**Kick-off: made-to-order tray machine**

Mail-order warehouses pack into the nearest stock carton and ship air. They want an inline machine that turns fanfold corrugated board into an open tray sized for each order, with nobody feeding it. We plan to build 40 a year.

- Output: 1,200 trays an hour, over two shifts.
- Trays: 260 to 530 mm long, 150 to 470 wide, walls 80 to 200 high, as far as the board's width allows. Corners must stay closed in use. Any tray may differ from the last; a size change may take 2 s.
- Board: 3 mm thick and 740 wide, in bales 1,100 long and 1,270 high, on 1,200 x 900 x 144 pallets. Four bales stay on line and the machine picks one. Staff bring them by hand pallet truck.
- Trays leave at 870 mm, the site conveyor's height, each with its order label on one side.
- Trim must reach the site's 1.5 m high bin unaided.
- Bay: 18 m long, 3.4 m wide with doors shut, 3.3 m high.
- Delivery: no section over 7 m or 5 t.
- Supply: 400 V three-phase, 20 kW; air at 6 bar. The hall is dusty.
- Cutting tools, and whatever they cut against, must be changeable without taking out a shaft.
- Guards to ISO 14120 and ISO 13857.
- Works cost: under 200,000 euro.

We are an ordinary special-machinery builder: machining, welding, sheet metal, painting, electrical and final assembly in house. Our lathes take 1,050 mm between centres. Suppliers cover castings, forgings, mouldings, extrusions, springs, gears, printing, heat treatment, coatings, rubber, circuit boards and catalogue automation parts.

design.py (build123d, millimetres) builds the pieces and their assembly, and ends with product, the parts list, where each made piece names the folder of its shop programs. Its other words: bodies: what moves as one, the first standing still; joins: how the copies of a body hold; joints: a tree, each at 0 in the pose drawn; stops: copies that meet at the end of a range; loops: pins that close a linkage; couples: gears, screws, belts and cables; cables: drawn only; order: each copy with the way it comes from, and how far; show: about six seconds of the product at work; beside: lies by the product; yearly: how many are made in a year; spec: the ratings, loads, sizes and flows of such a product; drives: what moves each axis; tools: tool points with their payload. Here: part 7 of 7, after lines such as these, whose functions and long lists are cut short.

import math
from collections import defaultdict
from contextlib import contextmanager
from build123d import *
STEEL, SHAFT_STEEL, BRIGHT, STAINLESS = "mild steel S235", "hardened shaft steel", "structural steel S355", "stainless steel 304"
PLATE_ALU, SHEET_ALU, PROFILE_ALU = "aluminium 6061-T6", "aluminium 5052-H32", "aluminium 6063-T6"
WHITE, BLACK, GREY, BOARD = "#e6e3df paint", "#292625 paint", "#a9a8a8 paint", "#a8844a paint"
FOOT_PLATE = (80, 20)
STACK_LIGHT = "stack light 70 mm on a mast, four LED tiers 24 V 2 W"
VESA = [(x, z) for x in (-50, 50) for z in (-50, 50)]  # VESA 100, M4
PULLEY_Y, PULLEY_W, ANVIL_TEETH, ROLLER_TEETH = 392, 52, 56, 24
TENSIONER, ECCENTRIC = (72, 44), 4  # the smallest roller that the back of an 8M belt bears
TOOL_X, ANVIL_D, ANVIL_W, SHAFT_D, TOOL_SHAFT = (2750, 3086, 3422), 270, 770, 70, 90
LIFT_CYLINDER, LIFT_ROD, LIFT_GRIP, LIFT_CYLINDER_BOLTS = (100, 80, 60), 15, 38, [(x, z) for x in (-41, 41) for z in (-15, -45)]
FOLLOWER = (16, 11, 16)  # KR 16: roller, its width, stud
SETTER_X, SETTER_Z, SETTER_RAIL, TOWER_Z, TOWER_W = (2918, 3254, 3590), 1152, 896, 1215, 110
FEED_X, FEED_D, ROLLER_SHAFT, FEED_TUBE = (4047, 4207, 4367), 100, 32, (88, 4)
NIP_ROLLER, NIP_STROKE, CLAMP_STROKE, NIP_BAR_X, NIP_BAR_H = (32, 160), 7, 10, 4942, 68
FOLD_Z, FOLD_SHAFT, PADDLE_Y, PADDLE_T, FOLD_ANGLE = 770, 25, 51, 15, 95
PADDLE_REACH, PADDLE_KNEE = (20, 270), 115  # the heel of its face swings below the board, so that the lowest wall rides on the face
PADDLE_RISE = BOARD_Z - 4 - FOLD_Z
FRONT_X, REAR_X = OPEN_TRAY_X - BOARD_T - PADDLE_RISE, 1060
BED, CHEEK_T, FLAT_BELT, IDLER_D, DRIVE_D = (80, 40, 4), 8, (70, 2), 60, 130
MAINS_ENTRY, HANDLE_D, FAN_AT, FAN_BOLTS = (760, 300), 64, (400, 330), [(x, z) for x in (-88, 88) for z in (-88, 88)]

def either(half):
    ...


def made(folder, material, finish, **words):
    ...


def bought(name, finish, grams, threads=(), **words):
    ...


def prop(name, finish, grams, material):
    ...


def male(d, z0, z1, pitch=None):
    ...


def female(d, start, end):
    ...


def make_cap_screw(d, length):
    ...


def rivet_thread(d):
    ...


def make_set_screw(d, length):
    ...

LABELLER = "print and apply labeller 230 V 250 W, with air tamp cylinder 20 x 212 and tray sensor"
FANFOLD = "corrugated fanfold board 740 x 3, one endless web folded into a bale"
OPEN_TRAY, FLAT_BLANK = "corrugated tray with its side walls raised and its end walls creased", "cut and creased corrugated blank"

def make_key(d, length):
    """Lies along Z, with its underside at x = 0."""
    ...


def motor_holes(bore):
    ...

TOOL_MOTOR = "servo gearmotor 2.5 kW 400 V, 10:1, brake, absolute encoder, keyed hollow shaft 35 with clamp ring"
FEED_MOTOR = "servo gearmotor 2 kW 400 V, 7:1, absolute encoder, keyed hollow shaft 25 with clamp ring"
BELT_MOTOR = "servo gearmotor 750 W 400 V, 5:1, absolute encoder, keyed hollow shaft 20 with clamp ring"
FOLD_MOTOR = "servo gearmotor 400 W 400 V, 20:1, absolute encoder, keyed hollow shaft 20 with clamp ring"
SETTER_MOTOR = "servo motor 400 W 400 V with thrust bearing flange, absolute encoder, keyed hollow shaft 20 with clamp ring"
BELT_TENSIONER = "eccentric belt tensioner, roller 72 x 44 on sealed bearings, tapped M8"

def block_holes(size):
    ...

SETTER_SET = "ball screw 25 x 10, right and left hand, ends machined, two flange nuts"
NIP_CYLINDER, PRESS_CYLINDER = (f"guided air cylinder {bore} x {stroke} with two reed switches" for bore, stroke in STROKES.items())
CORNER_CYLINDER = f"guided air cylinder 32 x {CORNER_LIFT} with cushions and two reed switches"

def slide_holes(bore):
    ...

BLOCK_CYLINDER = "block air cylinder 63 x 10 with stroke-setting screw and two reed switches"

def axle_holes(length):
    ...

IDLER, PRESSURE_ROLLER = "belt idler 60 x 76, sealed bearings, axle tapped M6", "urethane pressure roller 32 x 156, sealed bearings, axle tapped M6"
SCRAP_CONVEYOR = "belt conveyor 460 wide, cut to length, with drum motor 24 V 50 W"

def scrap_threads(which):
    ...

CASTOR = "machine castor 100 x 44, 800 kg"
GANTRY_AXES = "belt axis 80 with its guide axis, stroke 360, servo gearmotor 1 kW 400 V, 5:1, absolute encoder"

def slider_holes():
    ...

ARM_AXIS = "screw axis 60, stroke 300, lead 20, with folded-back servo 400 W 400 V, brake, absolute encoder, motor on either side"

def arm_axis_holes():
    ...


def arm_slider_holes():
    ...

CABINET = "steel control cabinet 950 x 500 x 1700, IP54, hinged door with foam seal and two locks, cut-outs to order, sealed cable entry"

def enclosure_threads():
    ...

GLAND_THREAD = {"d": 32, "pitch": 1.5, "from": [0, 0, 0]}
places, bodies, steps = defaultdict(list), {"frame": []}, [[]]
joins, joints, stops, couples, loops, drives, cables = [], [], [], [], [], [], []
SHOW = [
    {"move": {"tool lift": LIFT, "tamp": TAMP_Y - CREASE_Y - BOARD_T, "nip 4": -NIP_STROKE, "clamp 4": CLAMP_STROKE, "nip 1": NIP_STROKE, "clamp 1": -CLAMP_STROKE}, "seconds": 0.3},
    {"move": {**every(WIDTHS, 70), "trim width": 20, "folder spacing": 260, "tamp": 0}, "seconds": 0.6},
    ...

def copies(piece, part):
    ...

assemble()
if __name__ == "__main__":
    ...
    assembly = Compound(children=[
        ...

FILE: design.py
        *copies("Key 8x7x32", make_key(25, 32)),  # Key 8x7x32
        *copies("Screw M3x6", make_cap_screw(3, 6)),  # Screw M3x6
        *copies("Screw M4x12", make_cap_screw(4, 12)),  # Screw M4x12
        *copies("Screw M5x20", make_cap_screw(5, 20)),  # Screw M5x20
        *copies("Screw M6x20", make_cap_screw(6, 20)),  # Screw M6x20
        *copies("Screw M6x25", make_cap_screw(6, 25)),  # Screw M6x25
        *copies("Screw M6x60", make_cap_screw(6, 60)),  # Screw M6x60
        *copies("Screw M6x70", make_cap_screw(6, 70)),  # Screw M6x70
        *copies("Screw M8x20", make_cap_screw(8, 20)),  # Screw M8x20
        *copies("Screw M8x25", make_cap_screw(8, 25)),  # Screw M8x25
        *copies("Screw M8x35", make_cap_screw(8, 35)),  # Screw M8x35
        *copies("Screw M8x55", make_cap_screw(8, 55)),  # Screw M8x55
        *copies("Screw M10x30", make_cap_screw(10, 30)),  # Screw M10x30
        *copies("Screw M10x40", make_cap_screw(10, 40)),  # Screw M10x40
        *copies("Screw M10x50", make_cap_screw(10, 50)),  # Screw M10x50
        *copies("Set screw M8x12", make_set_screw(8, 12)),  # Set screw M8x12
    ])

product = {
    "name": "Inline tray maker",
    "yearly": 40,
    "pieces": {
        "Washer M6": bought("large washer ISO 7093 M6", "zinc steel", 3),
        "Washer M8": bought("large washer ISO 7093 M8", "zinc steel", 6),
        "Rivet nut M5": bought("steel rivet nut M5, flush head", "zinc steel", 2, rivet_thread(5)),
        "Rivet nut M6": bought("steel rivet nut M6, flush head", "zinc steel", 4, rivet_thread(6)),
        "Rivet nut M8": bought("steel rivet nut M8, flush head", "zinc steel", 6, rivet_thread(8)),
        "Thin nut M10": {"bought": "ISO4035 M10"},
        "Dowel 8x30": {"bought": "ISO2338 8x30"},
        "Foot stem": bought("levelling foot M20 x 200, pad 100", "zinc steel", 480, [male(20, 45, 215)]),
        "Foot pad": bought("levelling foot M20 x 200, pad 100", "black plastic", 210),
        "Foot nut": {"bought": "ISO4035 M20"},
        "Foot plate": made("foot_plate", STEEL, WHITE, threads=[female(20, (0, 0, 0), (0, 0, -FOOT_PLATE[1]))]),
        "Cross tube": made("cross_tube", STEEL, WHITE),
        "Long cross tube": made("long_cross_tube", STEEL, WHITE),
        "Sill": made("sill", STEEL, WHITE),
        "Narrow fork tube": made("narrow_fork_tube", STEEL, WHITE),
        "Wide fork tube": made("wide_fork_tube", STEEL, WHITE),
        "Near folder channel": made("near_folder_channel", STEEL, WHITE),
        "Far folder channel": made("far_folder_channel", STEEL, WHITE),
        "Near converter channel": made("near_converter_channel", STEEL, WHITE),
        "Far converter channel": made("far_converter_channel", STEEL, WHITE),
        "Post": made("post", STEEL, WHITE),
        "Corner post": made("corner_post", STEEL, WHITE),
        "Slim post": made("slim_post", STEEL, WHITE),
        "Panel post": made("panel_post", STEEL, WHITE),
        "Arm backing": made("arm_backing", STEEL, WHITE),
        "End post": made("end_post", STEEL, WHITE),
        "Guide post": made("guide_post", STEEL, WHITE),
        "Inlet bar": made("inlet_bar", STEEL, WHITE),
        "Inlet panel": made("inlet_panel", STEEL, WHITE),
        "Top rail": made("top_rail", STEEL, WHITE),
        "Roof rail": made("roof_rail", STEEL, WHITE),
        "Left fascia": made("left_fascia", STEEL, WHITE),
        "Right fascia": made("right_fascia", STEEL, WHITE),
        "End fascia": made("end_fascia", STEEL, WHITE),
        "Back panel": made("back_panel", STEEL, GREY),
        "Air bar": made("air_bar", STEEL, GREY),
        "End panel": made("end_panel", STEEL, GREY),
        "Near filler": made("near_filler", STEEL, WHITE),
        "Far filler": made("far_filler", STEEL, WHITE),
        "Inlet pane": made("inlet_pane", "PC", "clear"),
        "Mesh guard": bought("welded wire guard mesh 50 x 250, wire 4, cut to 350 x 1300", GREY, 1350, material=STEEL),
        "End pane": made("end_pane", "PC", "clear"),
        "Cross duct": made("cross_duct", STEEL, GREY),
        "Riser duct": made("riser_duct", STEEL, GREY),
        "Roof pad": made("roof_pad", STEEL, WHITE),
        "Door stile": made("door_stile", PROFILE_ALU, "aluminium"),
        "Door rail": made("door_rail", PROFILE_ALU, "aluminium"),
        "Door bar": made("door_bar", STAINLESS, "stainless steel"),
        "Door pane": made("door_pane", "PC", "clear"),
        "Door stop": made("door_stop", STEEL, WHITE),
        "Pivot block": made("pivot_block", "acetal (POM)", "white plastic"),
        "Lock plate": made("lock_plate", STEEL, WHITE),
        "Door lock": bought("coded magnetic guard lock 24 V 6 W, 500 N, two channels, released without power", "black plastic", 380),
        "Lock armature": bought("coded armature 40 x 90 x 8 for a magnetic guard lock", "zinc steel", 220),
        "Stop button": bought("emergency stop button 22 mm, two break contacts 24 V", "#d0201a plastic", 60, [male(22, -16, 0, 1)]),
        "Stop collar": bought("emergency stop button 22 mm, two break contacts 24 V", "yellow plastic", 20),
        "Panel nut": bought("lock nut M22 x 1", "black plastic", 4, [{"male": False, "d": 22, "pitch": 1, "from": [0, 0, 0], "to": [0, 0, 8]}]),
        "Stop bracket": made("stop_bracket", STEEL, WHITE),
        "Horn": bought("panel buzzer 22 mm, 24 V 1 W", "grey plastic", 40, [male(22, -16, 0, 1)]),
        "Keypad": bought("reset and door request panel 7 inch, 24 V 8 W", "#33302e plastic", 600, [female(5, (x, 0, 0), (x, 0, 10)) for x in either(70)]),
        "Arm foot": made("arm_foot", STEEL, WHITE),
        "Screen arm": made("screen_arm", STEEL, WHITE),
        "Screen drop": made("screen_drop", STEEL, WHITE),
        "Arm stay": made("arm_stay", STEEL, WHITE),
        "Screen neck": made("screen_neck", STEEL, WHITE),
        "Neck flange": made("neck_flange", STEEL, WHITE),
        "Screen plate": made("screen_plate", STEEL, WHITE),
        "Screen": bought("panel PC with 22 inch touch screen, 24 V 60 W, VESA 100", WHITE, 7500, [female(4, (x, 0, z), (x, -10, z)) for x, z in VESA]),
        "Screen glass": bought("panel PC with 22 inch touch screen, 24 V 60 W, VESA 100", "#050505 plastic", 900),
        "Lamp mast": bought(STACK_LIGHT, WHITE, 420),
        "Green lamp": bought(STACK_LIGHT, "#b4ecc0 plastic", 70),
        "Blue lamp": bought(STACK_LIGHT, "#1558b8 plastic", 70),
        "Amber lamp": bought(STACK_LIGHT, "#a88a12 plastic", 70),
        "Red lamp": bought(STACK_LIGHT, "#a01c14 plastic", 70),
        "Lamp ring": bought(STACK_LIGHT, "black plastic", 25),
        "Outfeed post": made("outfeed_post", STEEL, WHITE),
        "Outfeed gate post": made("outfeed_gate_post", STEEL, WHITE),
        "Tube cap": made("tube_cap", STEEL, WHITE),
        "Outfeed sill": made("outfeed_sill", STEEL, WHITE),
        "Outfeed top rail": made("outfeed_top_rail", STEEL, WHITE),
        "Outfeed tie": made("outfeed_tie", STEEL, WHITE),
        "Outfeed band": made("outfeed_band", STEEL, WHITE),
        "Mullion": made("mullion", STEEL, WHITE),
        "Gate apron": made("gate_apron", STEEL, WHITE),
        "Side guide": made("side_guide", STEEL, WHITE),
        "Side guide bracket": made("side_guide_bracket", STEEL, WHITE),
        "Corner gusset": made("corner_gusset", STEEL, WHITE),
        "Band plate": made("band_plate", STEEL, WHITE),
        "Panel ledge": made("panel_ledge", STEEL, WHITE),
        "Outfeed panel": made("outfeed_panel", STEEL, WHITE),
        "Pane clip": made("pane_clip", STEEL, WHITE),
        "Near window": made("near_window", "PC", "clear"),
        "Far window": made("far_window", "PC", "clear"),
        "Labeller window": made("labeller_window", "PC", "clear"),
        "Outfeed roof": made("outfeed_roof", "PC", "clear"),
        "Near wing": made("near_wing", "PC", "clear"),
        "Far wing": made("far_wing", "PC", "clear"),
        "Near return pane": made("near_return_pane", "PC", "clear"),
        "Far return pane": made("far_return_pane", "PC", "clear"),
        "Corner block": made("corner_block", PLATE_ALU, "aluminium"),
        "Gate stile": made("gate_stile", PROFILE_ALU, "aluminium"),
        "Gate rail": made("gate_rail", PROFILE_ALU, "aluminium"),
        "Gate pane": made("gate_pane", "PC", "clear"),
        "Bearer": made("bearer", STEEL, WHITE),
        "Outfeed deck": made("outfeed_deck", STEEL, WHITE),
        "Labeller shelf": made("labeller_shelf", STEEL, GREY),
        "Labeller": bought(LABELLER, "#b4b2b0 paint", 24000),
        "Tamp pad": bought(LABELLER, "aluminium", 700),
        "Label reel": bought(LABELLER, "aluminium", 450),
        "Liner reel": bought(LABELLER, "#77777a paint", 120),
        "Chute side": made("chute_side", STEEL, BLACK),
        "Chute rail": made("chute_rail", STEEL, WHITE),
        "Chute tie": made("chute_tie", STEEL, BLACK),
        "Lower chute deck": made("lower_chute_deck", STEEL, GREY),
        "Upper chute deck": made("upper_chute_deck", STEEL, BLACK),
        "Chute front": made("chute_front", STEEL, BLACK),
        "Chute back": made("chute_back", STEEL, BLACK),
        "Rack plate": made("rack_plate", STEEL, WHITE),
        "First column": made("first_column", STEEL, WHITE),
        "Second column": made("second_column", STEEL, WHITE),
        "Third column": made("third_column", STEEL, WHITE),
        "Fourth column": made("fourth_column", STEEL, WHITE),
        "Column cap": made("column_cap", STEEL, WHITE),
        "Base box": made("base_box", STEEL, WHITE),
        "Base box lid": made("base_box_lid", STEEL, WHITE),
        "Lower crank": made("lower_crank", STEEL, WHITE),
        "Middle crank": made("middle_crank", STEEL, WHITE),
        "Upper crank": made("upper_crank", STEEL, WHITE),
        "Floor tie": made("floor_tie", STEEL, BLACK),
        "Rail flange": made("rail_flange", STEEL, WHITE),
        "Drop flange": made("drop_flange", STEEL, WHITE),
        "Head upright": made("head_upright", STEEL, WHITE),
        "Head bar": made("head_bar", STEEL, WHITE),
        "Level bar": made("level_bar", STEEL, WHITE),
        "Second level rail": made("second_level_rail", STEEL, WHITE),
        "Third level rail": made("third_level_rail", STEEL, WHITE),
        "Long rack rail": made("long_rack_rail", STEEL, WHITE),

        "Second hanger": made("second_hanger", STEEL, WHITE),
        "Third hanger": made("third_hanger", STEEL, WHITE),
        "Fourth hanger": made("fourth_hanger", STEEL, WHITE),
        "Overhead beam": made("overhead_beam", STEEL, WHITE),
        "Beam post": made("beam_post", STEEL, WHITE),
        "Beam post foot": made("beam_post_foot", STEEL, WHITE),
        "Pallet": prop("wooden block pallet 1200 x 900", "#c49a6c paint", 24000, "pine"),
        "First bale": prop(FANFOLD, BOARD, 153000, "paper"),
        "Second bale": prop(FANFOLD, BOARD, 153000, "paper"),
        "Third bale": prop(FANFOLD, BOARD, 154000, "paper"),
        "Fourth bale": prop(FANFOLD, BOARD, 155000, "paper"),
        "Tray": prop("finished corrugated tray", BOARD, 260, "paper"),
        "Open tray": prop(OPEN_TRAY, BOARD, 130, "paper"),
        "End wall": prop(OPEN_TRAY, BOARD, 60, "paper"),
        "Blank": prop(FLAT_BLANK, "#c4a566 paint", 125, "paper"),
        "Side wall": prop(FLAT_BLANK, "#c4a566 paint", 60, "paper"),
        "Knife housing": made("knife_housing", PLATE_ALU, "aluminium"),
        "Feed housing": made("feed_housing", PLATE_ALU, "aluminium"),
        "Small housing": made("small_housing", PLATE_ALU, "aluminium"),
        "Outer ring 6210": bought("ball bearing 6210-2RS", "steel", 270),
        "Inner ring 6210": bought("ball bearing 6210-2RS", "steel", 190),
        "Outer ring 6205": {"bought": "BEARING 6205"},
        "Inner ring 6205": {"bought": "BEARING 6205"},
        "Outer ring 6204": {"bought": "BEARING 6204"},
        "Inner ring 6204": {"bought": "BEARING 6204"},
        "Tool motor": bought(TOOL_MOTOR, BLACK, 23000),
        "Feed motor": bought(FEED_MOTOR, BLACK, 10500, motor_holes(25)),
        "Belt motor": bought(BELT_MOTOR, BLACK, 5200, motor_holes(20)),
        "Fold motor": bought(FOLD_MOTOR, BLACK, 3300, motor_holes(20)),
        "Setter motor": bought(SETTER_MOTOR, BLACK, 2400, motor_holes(20)),
        "Tool output": bought(TOOL_MOTOR, "steel", 450),
        "Feed output": bought(FEED_MOTOR, "steel", 230),
        "Belt output": bought(BELT_MOTOR, "steel", 160),
        "Fold output": bought(FOLD_MOTOR, "steel", 160),
        "Setter output": bought(SETTER_MOTOR, "steel", 160),
        "Anvil pulley": bought("toothed pulley HTD 8M, 56 teeth, two lanes of 20, bore 70", "blackened steel", 4300, [female(8, (0, SHAFT_D / 2, PULLEY_W / 2), (0, 70, PULLEY_W / 2))]),
        "Roller pulley": bought("toothed pulley HTD 8M, 24 teeth, two lanes of 20, bore 32", "blackened steel", 790, [female(8, (0, ROLLER_SHAFT / 2, PULLEY_W / 2), (0, 29, PULLEY_W / 2))]),
        "Anvil belt": bought("toothed belt HTD 1128-8M-20", "black rubber", 125, material="rubber"),
        "Feed belt": bought("toothed belt HTD 520-8M-20", "black rubber", 55, material="rubber"),
        "Select belt": bought("toothed belt HTD 424-8M-20", "black rubber", 45, material="rubber"),
        "Tensioner hub": bought(BELT_TENSIONER, "steel", 130, [female(8, (ECCENTRIC, 0, 0), (ECCENTRIC, 0, -20))]),
        "Tensioner roller": bought(BELT_TENSIONER, "steel", 480),
        "Setter rail": bought(f"profile rail size 20 x {SETTER_RAIL}", "steel", 1985),
        "Lift rail": bought("profile rail size 20 x 140", "steel", 310),
        "Saddle rail": bought("profile rail size 20 x 460", "steel", 1020),
        "Width rail": bought("profile rail size 25 x 700", "steel", 2250),
        "Setter block": bought("flange runner block size 20 with wipers", "steel", 400, block_holes(20)),
        "Width block": bought("flange runner block size 25 with wipers", "steel", 590, block_holes(25)),
        "Setter screw": bought(SETTER_SET, "steel", 3500),
        "Setter nut": bought(SETTER_SET, "steel", 520),
        "Nip cylinder": bought(NIP_CYLINDER, "aluminium", 950),
        "Press cylinder": bought(PRESS_CYLINDER, "aluminium", 900),
        "Nip piston": bought(NIP_CYLINDER, "steel", 420, slide_holes(32)),
        "Press piston": bought(PRESS_CYLINDER, "steel", 380, slide_holes(25)),
        "Lift cylinder": bought(BLOCK_CYLINDER, "aluminium", 1000),
        "Lift piston": bought(BLOCK_CYLINDER, "steel", 260, [male(12, LIFT_ROD, LIFT_ROD + 18)]),
        "Corner cylinder": bought(CORNER_CYLINDER, "aluminium", 3400),
        "Corner piston": bought(CORNER_CYLINDER, "steel", 1600, slide_holes(32)),
        "Idler axle": bought(IDLER, "steel", 90, axle_holes(BED[0])),
        "Pressure axle": bought(PRESSURE_ROLLER, "steel", 150, axle_holes(NIP_ROLLER[1])),
        "Idler shell": bought(IDLER, "aluminium", 420),
        "Pressure shell": bought(PRESSURE_ROLLER, "#c8742a plastic", 240),
        "Lower plate": made("lower_plate", STEEL, "#c9c7c4 paint"),
        "Near upper plate": made("near_upper_plate", PLATE_ALU, "aluminium"),
        "Far upper plate": made("far_upper_plate", PLATE_ALU, "aluminium"),
        "Deck bar": made("deck_bar", STAINLESS, "stainless steel"),
        "Tool shaft": made("tool_shaft", SHAFT_STEEL, "steel"),
        "Length shaft": made("length_shaft", SHAFT_STEEL, "steel"),
        "Drive stub": made("drive_stub", SHAFT_STEEL, "steel"),
        "Lift plate": made("lift_plate", PLATE_ALU, "aluminium"),
        "Lift tie": made("lift_tie", PLATE_ALU, "aluminium"),
        "Anvil shaft": made("anvil_shaft", BRIGHT, "steel"),
        "Anvil tube": made("anvil_tube", BRIGHT, "steel"),
        "Anvil disc": made("anvil_disc", BRIGHT, "steel"),
        "Anvil cover": bought("lock-on urethane rubber anvil blanket 270 x 250 x 770, 90 Shore A", "#3f74ad plastic", 7400, material="rubber"),
        "Feed cover": bought("urethane rubber roller cover 100 x 88 x 770, 60 Shore A", "#77777a plastic", 1600, material="rubber"),
        "Select cover": bought("urethane rubber roller cover 56 x 32 x 770, 60 Shore A", "#77777a plastic", 1500, material="rubber"),
        "Tool drum": made("tool_drum", PLATE_ALU, "#cf8a62 anodised aluminium"),
        "Cross knife": made("cross_knife", "tool steel O1", "steel"),
        "Crease rule": made("crease_rule", "steel C45", "blackened steel"),
        "Drum collar": made("drum_collar", BRIGHT, "blackened steel"),
        "Sliding hub": made("sliding_hub", "phosphor bronze", "bronze"),
        "Tool carrier": made("tool_carrier", BRIGHT, "blackened steel"),
        "Crease wheel": made("crease_wheel", "wear steel 450 HB", "steel"),
        "Trim knife": made("trim_knife", "tool steel O1", "steel"),
        "Buffer": bought("rubber buffer 16 x 15 with stud M6", "black rubber", 10, [male(6, -10, 0)]),
        "Setter beam": made("setter_beam", PLATE_ALU, "aluminium"),
        "Nut block": made("nut_block", PLATE_ALU, "aluminium"),
        "Tool fork": made("tool_fork", BRIGHT, "blackened steel"),
        "Cam follower": bought("cam follower KR 16, sealed", "steel", 19, [male(6, -FOLLOWER[2], 0)]),
        "Deflector arm": made("deflector_arm", STAINLESS, "stainless steel"),
        "Deflector shoe": made("deflector_shoe", STAINLESS, "stainless steel"),
        "Upper feed shaft": made("upper_feed_shaft", BRIGHT, "steel"),
        "Feed chock": made("feed_chock", PLATE_ALU, "aluminium"),
        "Lower feed shaft": made("lower_feed_shaft", BRIGHT, "steel"),
        "Driven feed shaft": made("driven_feed_shaft", BRIGHT, "steel"),
        "Feed tube": made("feed_tube", BRIGHT, "steel"),
        "Feed disc": made("feed_disc", BRIGHT, "steel"),
        "Length encoder": bought("bearingless magnetic encoder 24 V 1 W, 4096 lines", BLACK, 260),
        "Encoder magnet": bought("diametral encoder magnet 15 x 5", "steel", 7),
        "Hood": made("hood", STAINLESS, "#8d8a88 stainless steel"),
        "Hood cheek": made("hood_cheek", STAINLESS, "#8d8a88 stainless steel"),
        "Trim tray": made("trim_tray", STEEL, GREY),
        "Trim baffle": made("trim_baffle", STEEL, GREY),
        "Scrap bearer": made("scrap_bearer", STEEL, WHITE),
        "Chute bearer": made("chute_bearer", STEEL, BLACK),
        "Scrap frame": bought(SCRAP_CONVEYOR, "aluminium", 26000, scrap_threads("Scrap")),
        "Scrap roller": bought(SCRAP_CONVEYOR, "zinc steel", 1900),
        "Scrap belt": bought(SCRAP_CONVEYOR, "black rubber", 3700, material="rubber"),
        "Incline frame": bought(SCRAP_CONVEYOR, "aluminium", 15000, scrap_threads("Incline")),
        "Incline belt": bought(SCRAP_CONVEYOR, "black rubber", 2600, material="rubber"),
        "Stand foot": made("stand_foot", STEEL, WHITE),
        "Select plate": made("select_plate", STEEL, WHITE),
        "Select shaft": made("select_shaft", BRIGHT, "steel"),
        "Driven select shaft": made("driven_select_shaft", BRIGHT, "steel"),
        "Cylinder bar": made("cylinder_bar", STAINLESS, "stainless steel"),
        "Nip arm": made("nip_arm", PLATE_ALU, "aluminium"),
        "Nip pin": made("nip_pin", "phosphor bronze", "bronze"),
        "Nip lug": made("nip_lug", STAINLESS, "stainless steel"),
        "Nip shoe": made("nip_shoe", "acetal (POM)", "white plastic"),
        "Clamp shoe": made("clamp_shoe", PLATE_ALU, "aluminium"),
        "Lower funnel": made("lower_funnel", STAINLESS, "stainless steel"),
        "Upper funnel": made("upper_funnel", STAINLESS, "stainless steel"),
        "Funnel cheek": made("funnel_cheek", STAINLESS, "stainless steel"),
        "Lower guide strip": made("lower_guide_strip", STEEL, BLACK),
        "Upper guide strip": made("upper_guide_strip", STEEL, BLACK),
        "Guide wall": made("guide_wall", STEEL, BLACK),
        "Guide boss": made("guide_boss", STEEL, BLACK),
        "Front guide rod": made("front_guide_rod", STAINLESS, "stainless steel"),
        "Rear guide rod": made("rear_guide_rod", STAINLESS, "stainless steel"),
        "Photocell": bought("diffuse photocell 24 V 0.5 W, PNP, M8 plug", "#2a4f9c plastic", 20),
        "Transport bed": made("transport_bed", STEEL, GREY),
        "Conveyor bed": made("conveyor_bed", STEEL, GREY),
        "Bed cap": made("bed_cap", STEEL, GREY),
        "Ejector": bought("three-stage vacuum ejector with silencer and flange gasket, 6 bar, draws 300 l/min, 2 x M4", "black plastic", 140),
        "Head cheek": made("head_cheek", STEEL, GREY),
        "Tail cheek": made("tail_cheek", STEEL, GREY),
        "Drive cheek": made("drive_cheek", STEEL, GREY),
        "Nose cheek": made("nose_cheek", STEEL, GREY),
        "Drum shaft": made("drum_shaft", BRIGHT, "steel"),
        "Drive drum": made("drive_drum", PLATE_ALU, "aluminium"),
        "Transport belt": bought("perforated high-grip belt 70 x 2, spliced endless", "#3d3d3f rubber", 800, material="rubber"),
        "Conveyor belt": bought("conveyor belt 70 x 2, spliced endless", "#3c7a3a rubber", 800, material="rubber"),
        "Docking strut": made("docking_strut", STEEL, WHITE),
        "Docking plate": made("docking_plate", STEEL, WHITE),
        "Castor pad": made("castor_pad", STEEL, WHITE),
        "Castor fork": bought(CASTOR, "zinc steel", 1300),
        "Castor wheel": bought(CASTOR, "black plastic", 600),
        "Head base plate": made("head_base_plate", STEEL, GREY),
        "Tail base plate": made("tail_base_plate", STEEL, GREY),
        "Screw stand": made("screw_stand", STEEL, WHITE),
        "Folder stand": made("folder_stand", STEEL, WHITE),
        "Carriage plate": made("carriage_plate", STAINLESS, "stainless steel"),
        "Carriage foot": made("carriage_foot", STAINLESS, "stainless steel"),
        "Cage rib": made("cage_rib", STAINLESS, "stainless steel"),
        "Cage skin": made("cage_skin", STAINLESS, "stainless steel"),
        "Blank holder": made("blank_holder", STAINLESS, "stainless steel"),
        "Plough rod": made("plough_rod", STAINLESS, "stainless steel"),
        "Plough post": made("plough_post", STAINLESS, "stainless steel"),
        "Plough stay": made("plough_stay", STAINLESS, "stainless steel"),
        "Saddle": made("saddle", STAINLESS, "stainless steel"),
        "Saddle spacer": made("saddle_spacer", STAINLESS, "stainless steel"),
        "Drag fork": made("drag_fork", "acetal (POM)", "white plastic"),
        "Flap shoe": made("flap_shoe", STAINLESS, "stainless steel"),
        "Corner foot": made("corner_foot", STAINLESS, "stainless steel"),
        "Corner bow": made("corner_bow", STAINLESS, "stainless steel"),
        "Backing blade": made("backing_blade", STAINLESS, "stainless steel"),
        "Press plate": made("press_plate", PLATE_ALU, "aluminium"),
        "Glue gun": bought("hot melt gun 230 V 160 W, PT100, solenoid 24 V", "#55545a paint", 900),
        "Melter shelf": made("melter_shelf", STEEL, GREY),
        "Melter": bought("hot melt unit 400 V 4.5 kW, 11 kg tank, gear pump, PT100 and thermal cut-out, four hose outlets", "#55528a paint", 42000),
        "Front shaft": made("front_shaft", SHAFT_STEEL, "steel"),
        "Rear shaft": made("rear_shaft", SHAFT_STEEL, "steel"),
        "Paddle": made("paddle", PLATE_ALU, "aluminium"),
        "Gantry beam": made("gantry_beam", STEEL, GREY),
        "Axis pad": made("axis_pad", STEEL, GREY),
        "Belt axis": bought(GANTRY_AXES, BLACK, 19000),
        "Guide axis": bought(GANTRY_AXES, BLACK, 10500),
        "Axis slider": bought(GANTRY_AXES, "aluminium", 2200, slider_holes()),
        "Hanger pad": made("hanger_pad", STEEL, GREY),
        "Hanger": made("hanger", STEEL, GREY),
        "Yoke": made("yoke", STEEL, GREY),
        "Yoke flange": made("yoke_flange", STEEL, GREY),
        "Head plate": made("head_plate", PLATE_ALU, "black anodised aluminium"),
        "Arm bracket": made("arm_bracket", STEEL, GREY),
        "Arm pad": made("arm_pad", STEEL, GREY),
        "Near arm axis": bought(ARM_AXIS, "aluminium", 4200, arm_axis_holes()),
        "Far arm axis": bought(ARM_AXIS, "aluminium", 4200, arm_axis_holes()),
        "Arm motor": bought(ARM_AXIS, BLACK, 2300),
        "Arm cap": bought(ARM_AXIS, BLACK, 120),
        "Arm slider": bought(ARM_AXIS, "aluminium", 600, arm_slider_holes()),
        "Slotted plate": made("slotted_plate", SHEET_ALU, "aluminium"),
        "Near leg": made("near_leg", SHEET_ALU, "aluminium"),
        "Far leg": made("far_leg", SHEET_ALU, "aluminium"),
        "Stop finger": made("stop_finger", SHEET_ALU, "aluminium"),
        "Tucker shaft": made("tucker_shaft", STAINLESS, "stainless steel"),
        "Tucker lever": made("tucker_lever", STAINLESS, "stainless steel"),
        "Tucker rod": made("tucker_rod", STAINLESS, "stainless steel"),
        "Enclosure bearer": made("enclosure_bearer", STEEL, WHITE),
        "Cable tray": made("cable_tray", STEEL, GREY),
        "Enclosure": bought(CABINET, "#bdbab6 paint", 72000, enclosure_threads()),
        "Mains gland": bought("cable gland M32 x 1.5 with strain relief, for cable 18 to 25", "grey plastic", 45, [{"male": True, "to": [0, 0, -12], **GLAND_THREAD}]),
        "Gland nut": bought("lock nut M32 x 1.5", "grey plastic", 8, [{"male": False, "to": [0, 0, 7], **GLAND_THREAD}]),
        "Earth stud": bought("welding earth stud M8 x 20, with its nut, toothed washer and ring lug", "zinc steel", 22, material=STEEL),
        "Mounting plate": made("mounting_plate", "galvanised steel DX51D", "zinc steel"),
        "Isolator": bought("main isolator 400 V 63 A, three poles, with sealed door-coupling handle", "#c8c8c4 plastic", 600),
        "Isolator handle": bought("main isolator 400 V 63 A, three poles, with sealed door-coupling handle", "#d0201a plastic", 100),
        "Breakers": bought("circuit breakers on a rail: drives C40, melter C16, 24 V supply C6, labeller C6", "#e0e0dc plastic", 1500),
        "Line filter": bought("line filter 480 V 42 A", "aluminium", 1900),
        "Contactor": bought("safety contactor 400 V 40 A, coil 24 V", "#6a6c70 plastic", 750),
        "Power supply": bought("power supply 400 V to 24 V 40 A, four electronically fused outputs of 10 A", "aluminium", 2300),
        "Motion controller": bought("industrial PC and motion controller 24 V 40 W, with 64 inputs and 32 outputs", "#6a6c70 plastic", 1400),
        "Safety controller": bought("safety controller 24 V 8 W, sixteen two-channel inputs", "#e2c21c plastic", 600),
        "Network switch": bought("network switch 24 V 5 W, eight ports", "#6a6c70 plastic", 350),
        "Supply module": bought("servo supply module 400 V 36 A, 20 kW, with brake resistor", "#3a3c40 plastic", 6200),
        "Servo drive": bought("double-axis servo drive 560 V, 2 x 6 A, 18 A peak, safe torque off, brake outputs", "#3a3c40 plastic", 3900),
        "Terminals": bought("terminal blocks on a rail with earth bar, two tiers, 200 ways, 24 A", "#9a9a96 plastic", 1300),
        "Board spacer": bought("hexagon spacer M3 x 10, male and female", "brass", 2, [male(3, -5, 0), female(3, (0, 0, 10), (0, 0, 3))]),
        "Signal board": made("signal_board", "FR4", "green plastic"),
        "Enclosure door": bought(CABINET, "#bdbab6 paint", 27000),
        "Filter fan": bought("filter fan 200 mm, IP54, 24 V 12 W", "#3a3c40 plastic", 900, [female(5, (x, y, 0), (x, y, 12)) for x, y in FAN_BOLTS]),
        "Outlet filter": bought("outlet filter 200 mm, IP54", "#3a3c40 plastic", 300, [female(5, (x, y, 0), (x, y, 12)) for x, y in FAN_BOLTS]),
        "Air unit": bought("air service unit G1/2: shut-off, filter, regulator 6 bar, dump valve 24 V, pressure switch", "#4a6a9c plastic", 1700),
        "Valve bank": bought("valve bank, eight 5/2 valves 24 V 1 W, with regulator plates", "#4a6a9c plastic", 1100),
        "Conduit bracket": made("conduit_bracket", STEEL, GREY),
        "Conduit lug": made("conduit_lug", STEEL, BLACK),
        "Post grommet": bought("rubber grommet for a 22.5 hole, 24 long, cable 8", "black rubber", 5, material="rubber"),
        "Neck grommet": bought("rubber tube plug 42 with a cable hole 8", "black rubber", 20, material="rubber"),
        "Loom rail": made("loom_rail", STEEL, GREY),
        "Conduit arm": made("conduit_arm", STEEL, GREY),
        "Button screw M5x10": {"bought": "ISO7380 M5x10"},
        "Button screw M5x60": {"bought": "ISO7380 M5x60"},
        "Button screw M6x10": {"bought": "ISO7380 M6x10"},
        "Button screw M6x12": {"bought": "ISO7380 M6x12"},
        "Button screw M6x16": {"bought": "ISO7380 M6x16"},
        "Button screw M6x25": {"bought": "ISO7380 M6x25"},
        "Button screw M6x30": {"bought": "ISO7380 M6x30"},
        "Button screw M6x60": {"bought": "ISO7380 M6x60"},
        "Button screw M8x60": {"bought": "ISO7380 M8x60"},
        "Flange screw M5x16": bought("flanged button screw ISO 7380-2 M5 x 16", "zinc steel", 4, [male(5, 0, -16)]),
        "Flange screw M10x35": bought("socket flange screw M10 x 35, 10.9", "zinc steel", 39, [male(10, 0, -35)]),
        "Flange screw M10x50": bought("socket flange screw M10 x 50, 10.9", "zinc steel", 48, [male(10, 0, -50)]),
        "Key 10x8x45": bought("parallel key DIN 6885 A 10 x 8 x 45", "steel", 27),
        "Key 20x12x45": bought("parallel key DIN 6885 A 20 x 12 x 45", "steel", 82),
        "Key 25x14x860": bought("parallel key DIN 6885 A 25 x 14 x 860", "steel", 2350),
        "Key 6x6x25": bought("parallel key DIN 6885 A 6 x 6 x 25", "steel", 7),
        "Key 8x7x125": bought("parallel key DIN 6885 A 8 x 7 x 125", "steel", 53),
        "Key 8x7x32": bought("parallel key DIN 6885 A 8 x 7 x 32", "steel", 14),
        "Screw M3x6": {"bought": "ISO4762 M3x6"},
        "Screw M4x12": {"bought": "ISO4762 M4x12"},
        "Screw M5x20": {"bought": "ISO4762 M5x20"},
        "Screw M6x20": {"bought": "ISO4762 M6x20"},
        "Screw M6x25": {"bought": "ISO4762 M6x25"},
        "Screw M6x60": {"bought": "ISO4762 M6x60"},
        "Screw M6x70": {"bought": "ISO4762 M6x70"},
        "Screw M8x20": {"bought": "ISO4762 M8x20"},
        "Screw M8x25": {"bought": "ISO4762 M8x25"},
        "Screw M8x35": {"bought": "ISO4762 M8x35"},
        "Screw M8x55": {"bought": "ISO4762 M8x55"},
        "Screw M10x30": {"bought": "ISO4762 M10x30"},
        "Screw M10x40": {"bought": "ISO4762 M10x40"},
        "Screw M10x50": {"bought": "ISO4762 M10x50"},
        "Set screw M8x12": {"bought": "ISO4026 M8x12"},
    },
    "bodies": bodies,
    "joins": joins,
    "joints": joints,
    "stops": stops,
    "couples": couples,
    "loops": loops,
    "drives": drives,
    # Rails. 400 V three-phase, 36 A, in cores of 10 mm2: mains, isolator, breakers; then filter and two safety contactors to the supply module, and on their own breakers
    #   the melter (4.5 kW, which also heats its hoses and guns), the labeller and the 24 V supply.
    # 560 V DC bus, 20 kW, two cores of 10 mm2: nine double drives, 6 A and 18 A peak an axis, each motor on one hybrid cable with its encoder and brake. In the drives' order:
    #   cross cut, slot cut, anvil, feed, slot, crease and trim width, transport, folder width, front folder, length cut, select, outfeed, folder spacing, both arms, tucker, rear folder.
    # 24 V, 40 A: the drives' logic, motion and safety controller, switch, screen, keypad, lamps, horn, fan, brakes, valves, locks, encoder and both scrap conveyors, by the terminals;
    # Six stop buttons and nine locks, one for each leaf, go to the safety controller on two channels; it takes the drives' torque off, drops the contactors,
    #   dumps the air and releases the locks, so that the doors can be pushed open from inside.
    # Earth: the bar of the terminals feeds a stud each on the frame, the outfeed and the enclosure's door; motors, melter and labeller have a core in their cables.
    # Air, 6 bar, G1/2: service unit; one valve bank for corner lifts, presses, guns, ejector and labeller; one for the four nips with their clamps, the tool lift,
    #   the feed rollers (regulated to 2 bar) and the deflectors. Hoses that run in one sleeve are drawn as one hose
    "cables": cables,
    "order": steps[0],
    "show": SHOW,
    "tools": [{"on": "Paddle-3", "at": [REAR_X + PADDLE_REACH[1], -PADDLE_Y, FOLD_Z + PADDLE_RISE], "payload_kg": 1}],
    "beside": ["Pallet-4", "Fourth bale-1"],
    "spec": {"grams": 4950000, "volts": 400, "watts": 20000, "mates": [["Screen plate-1", "VESA 100"]]},  # the mass, without board, is an estimate
}
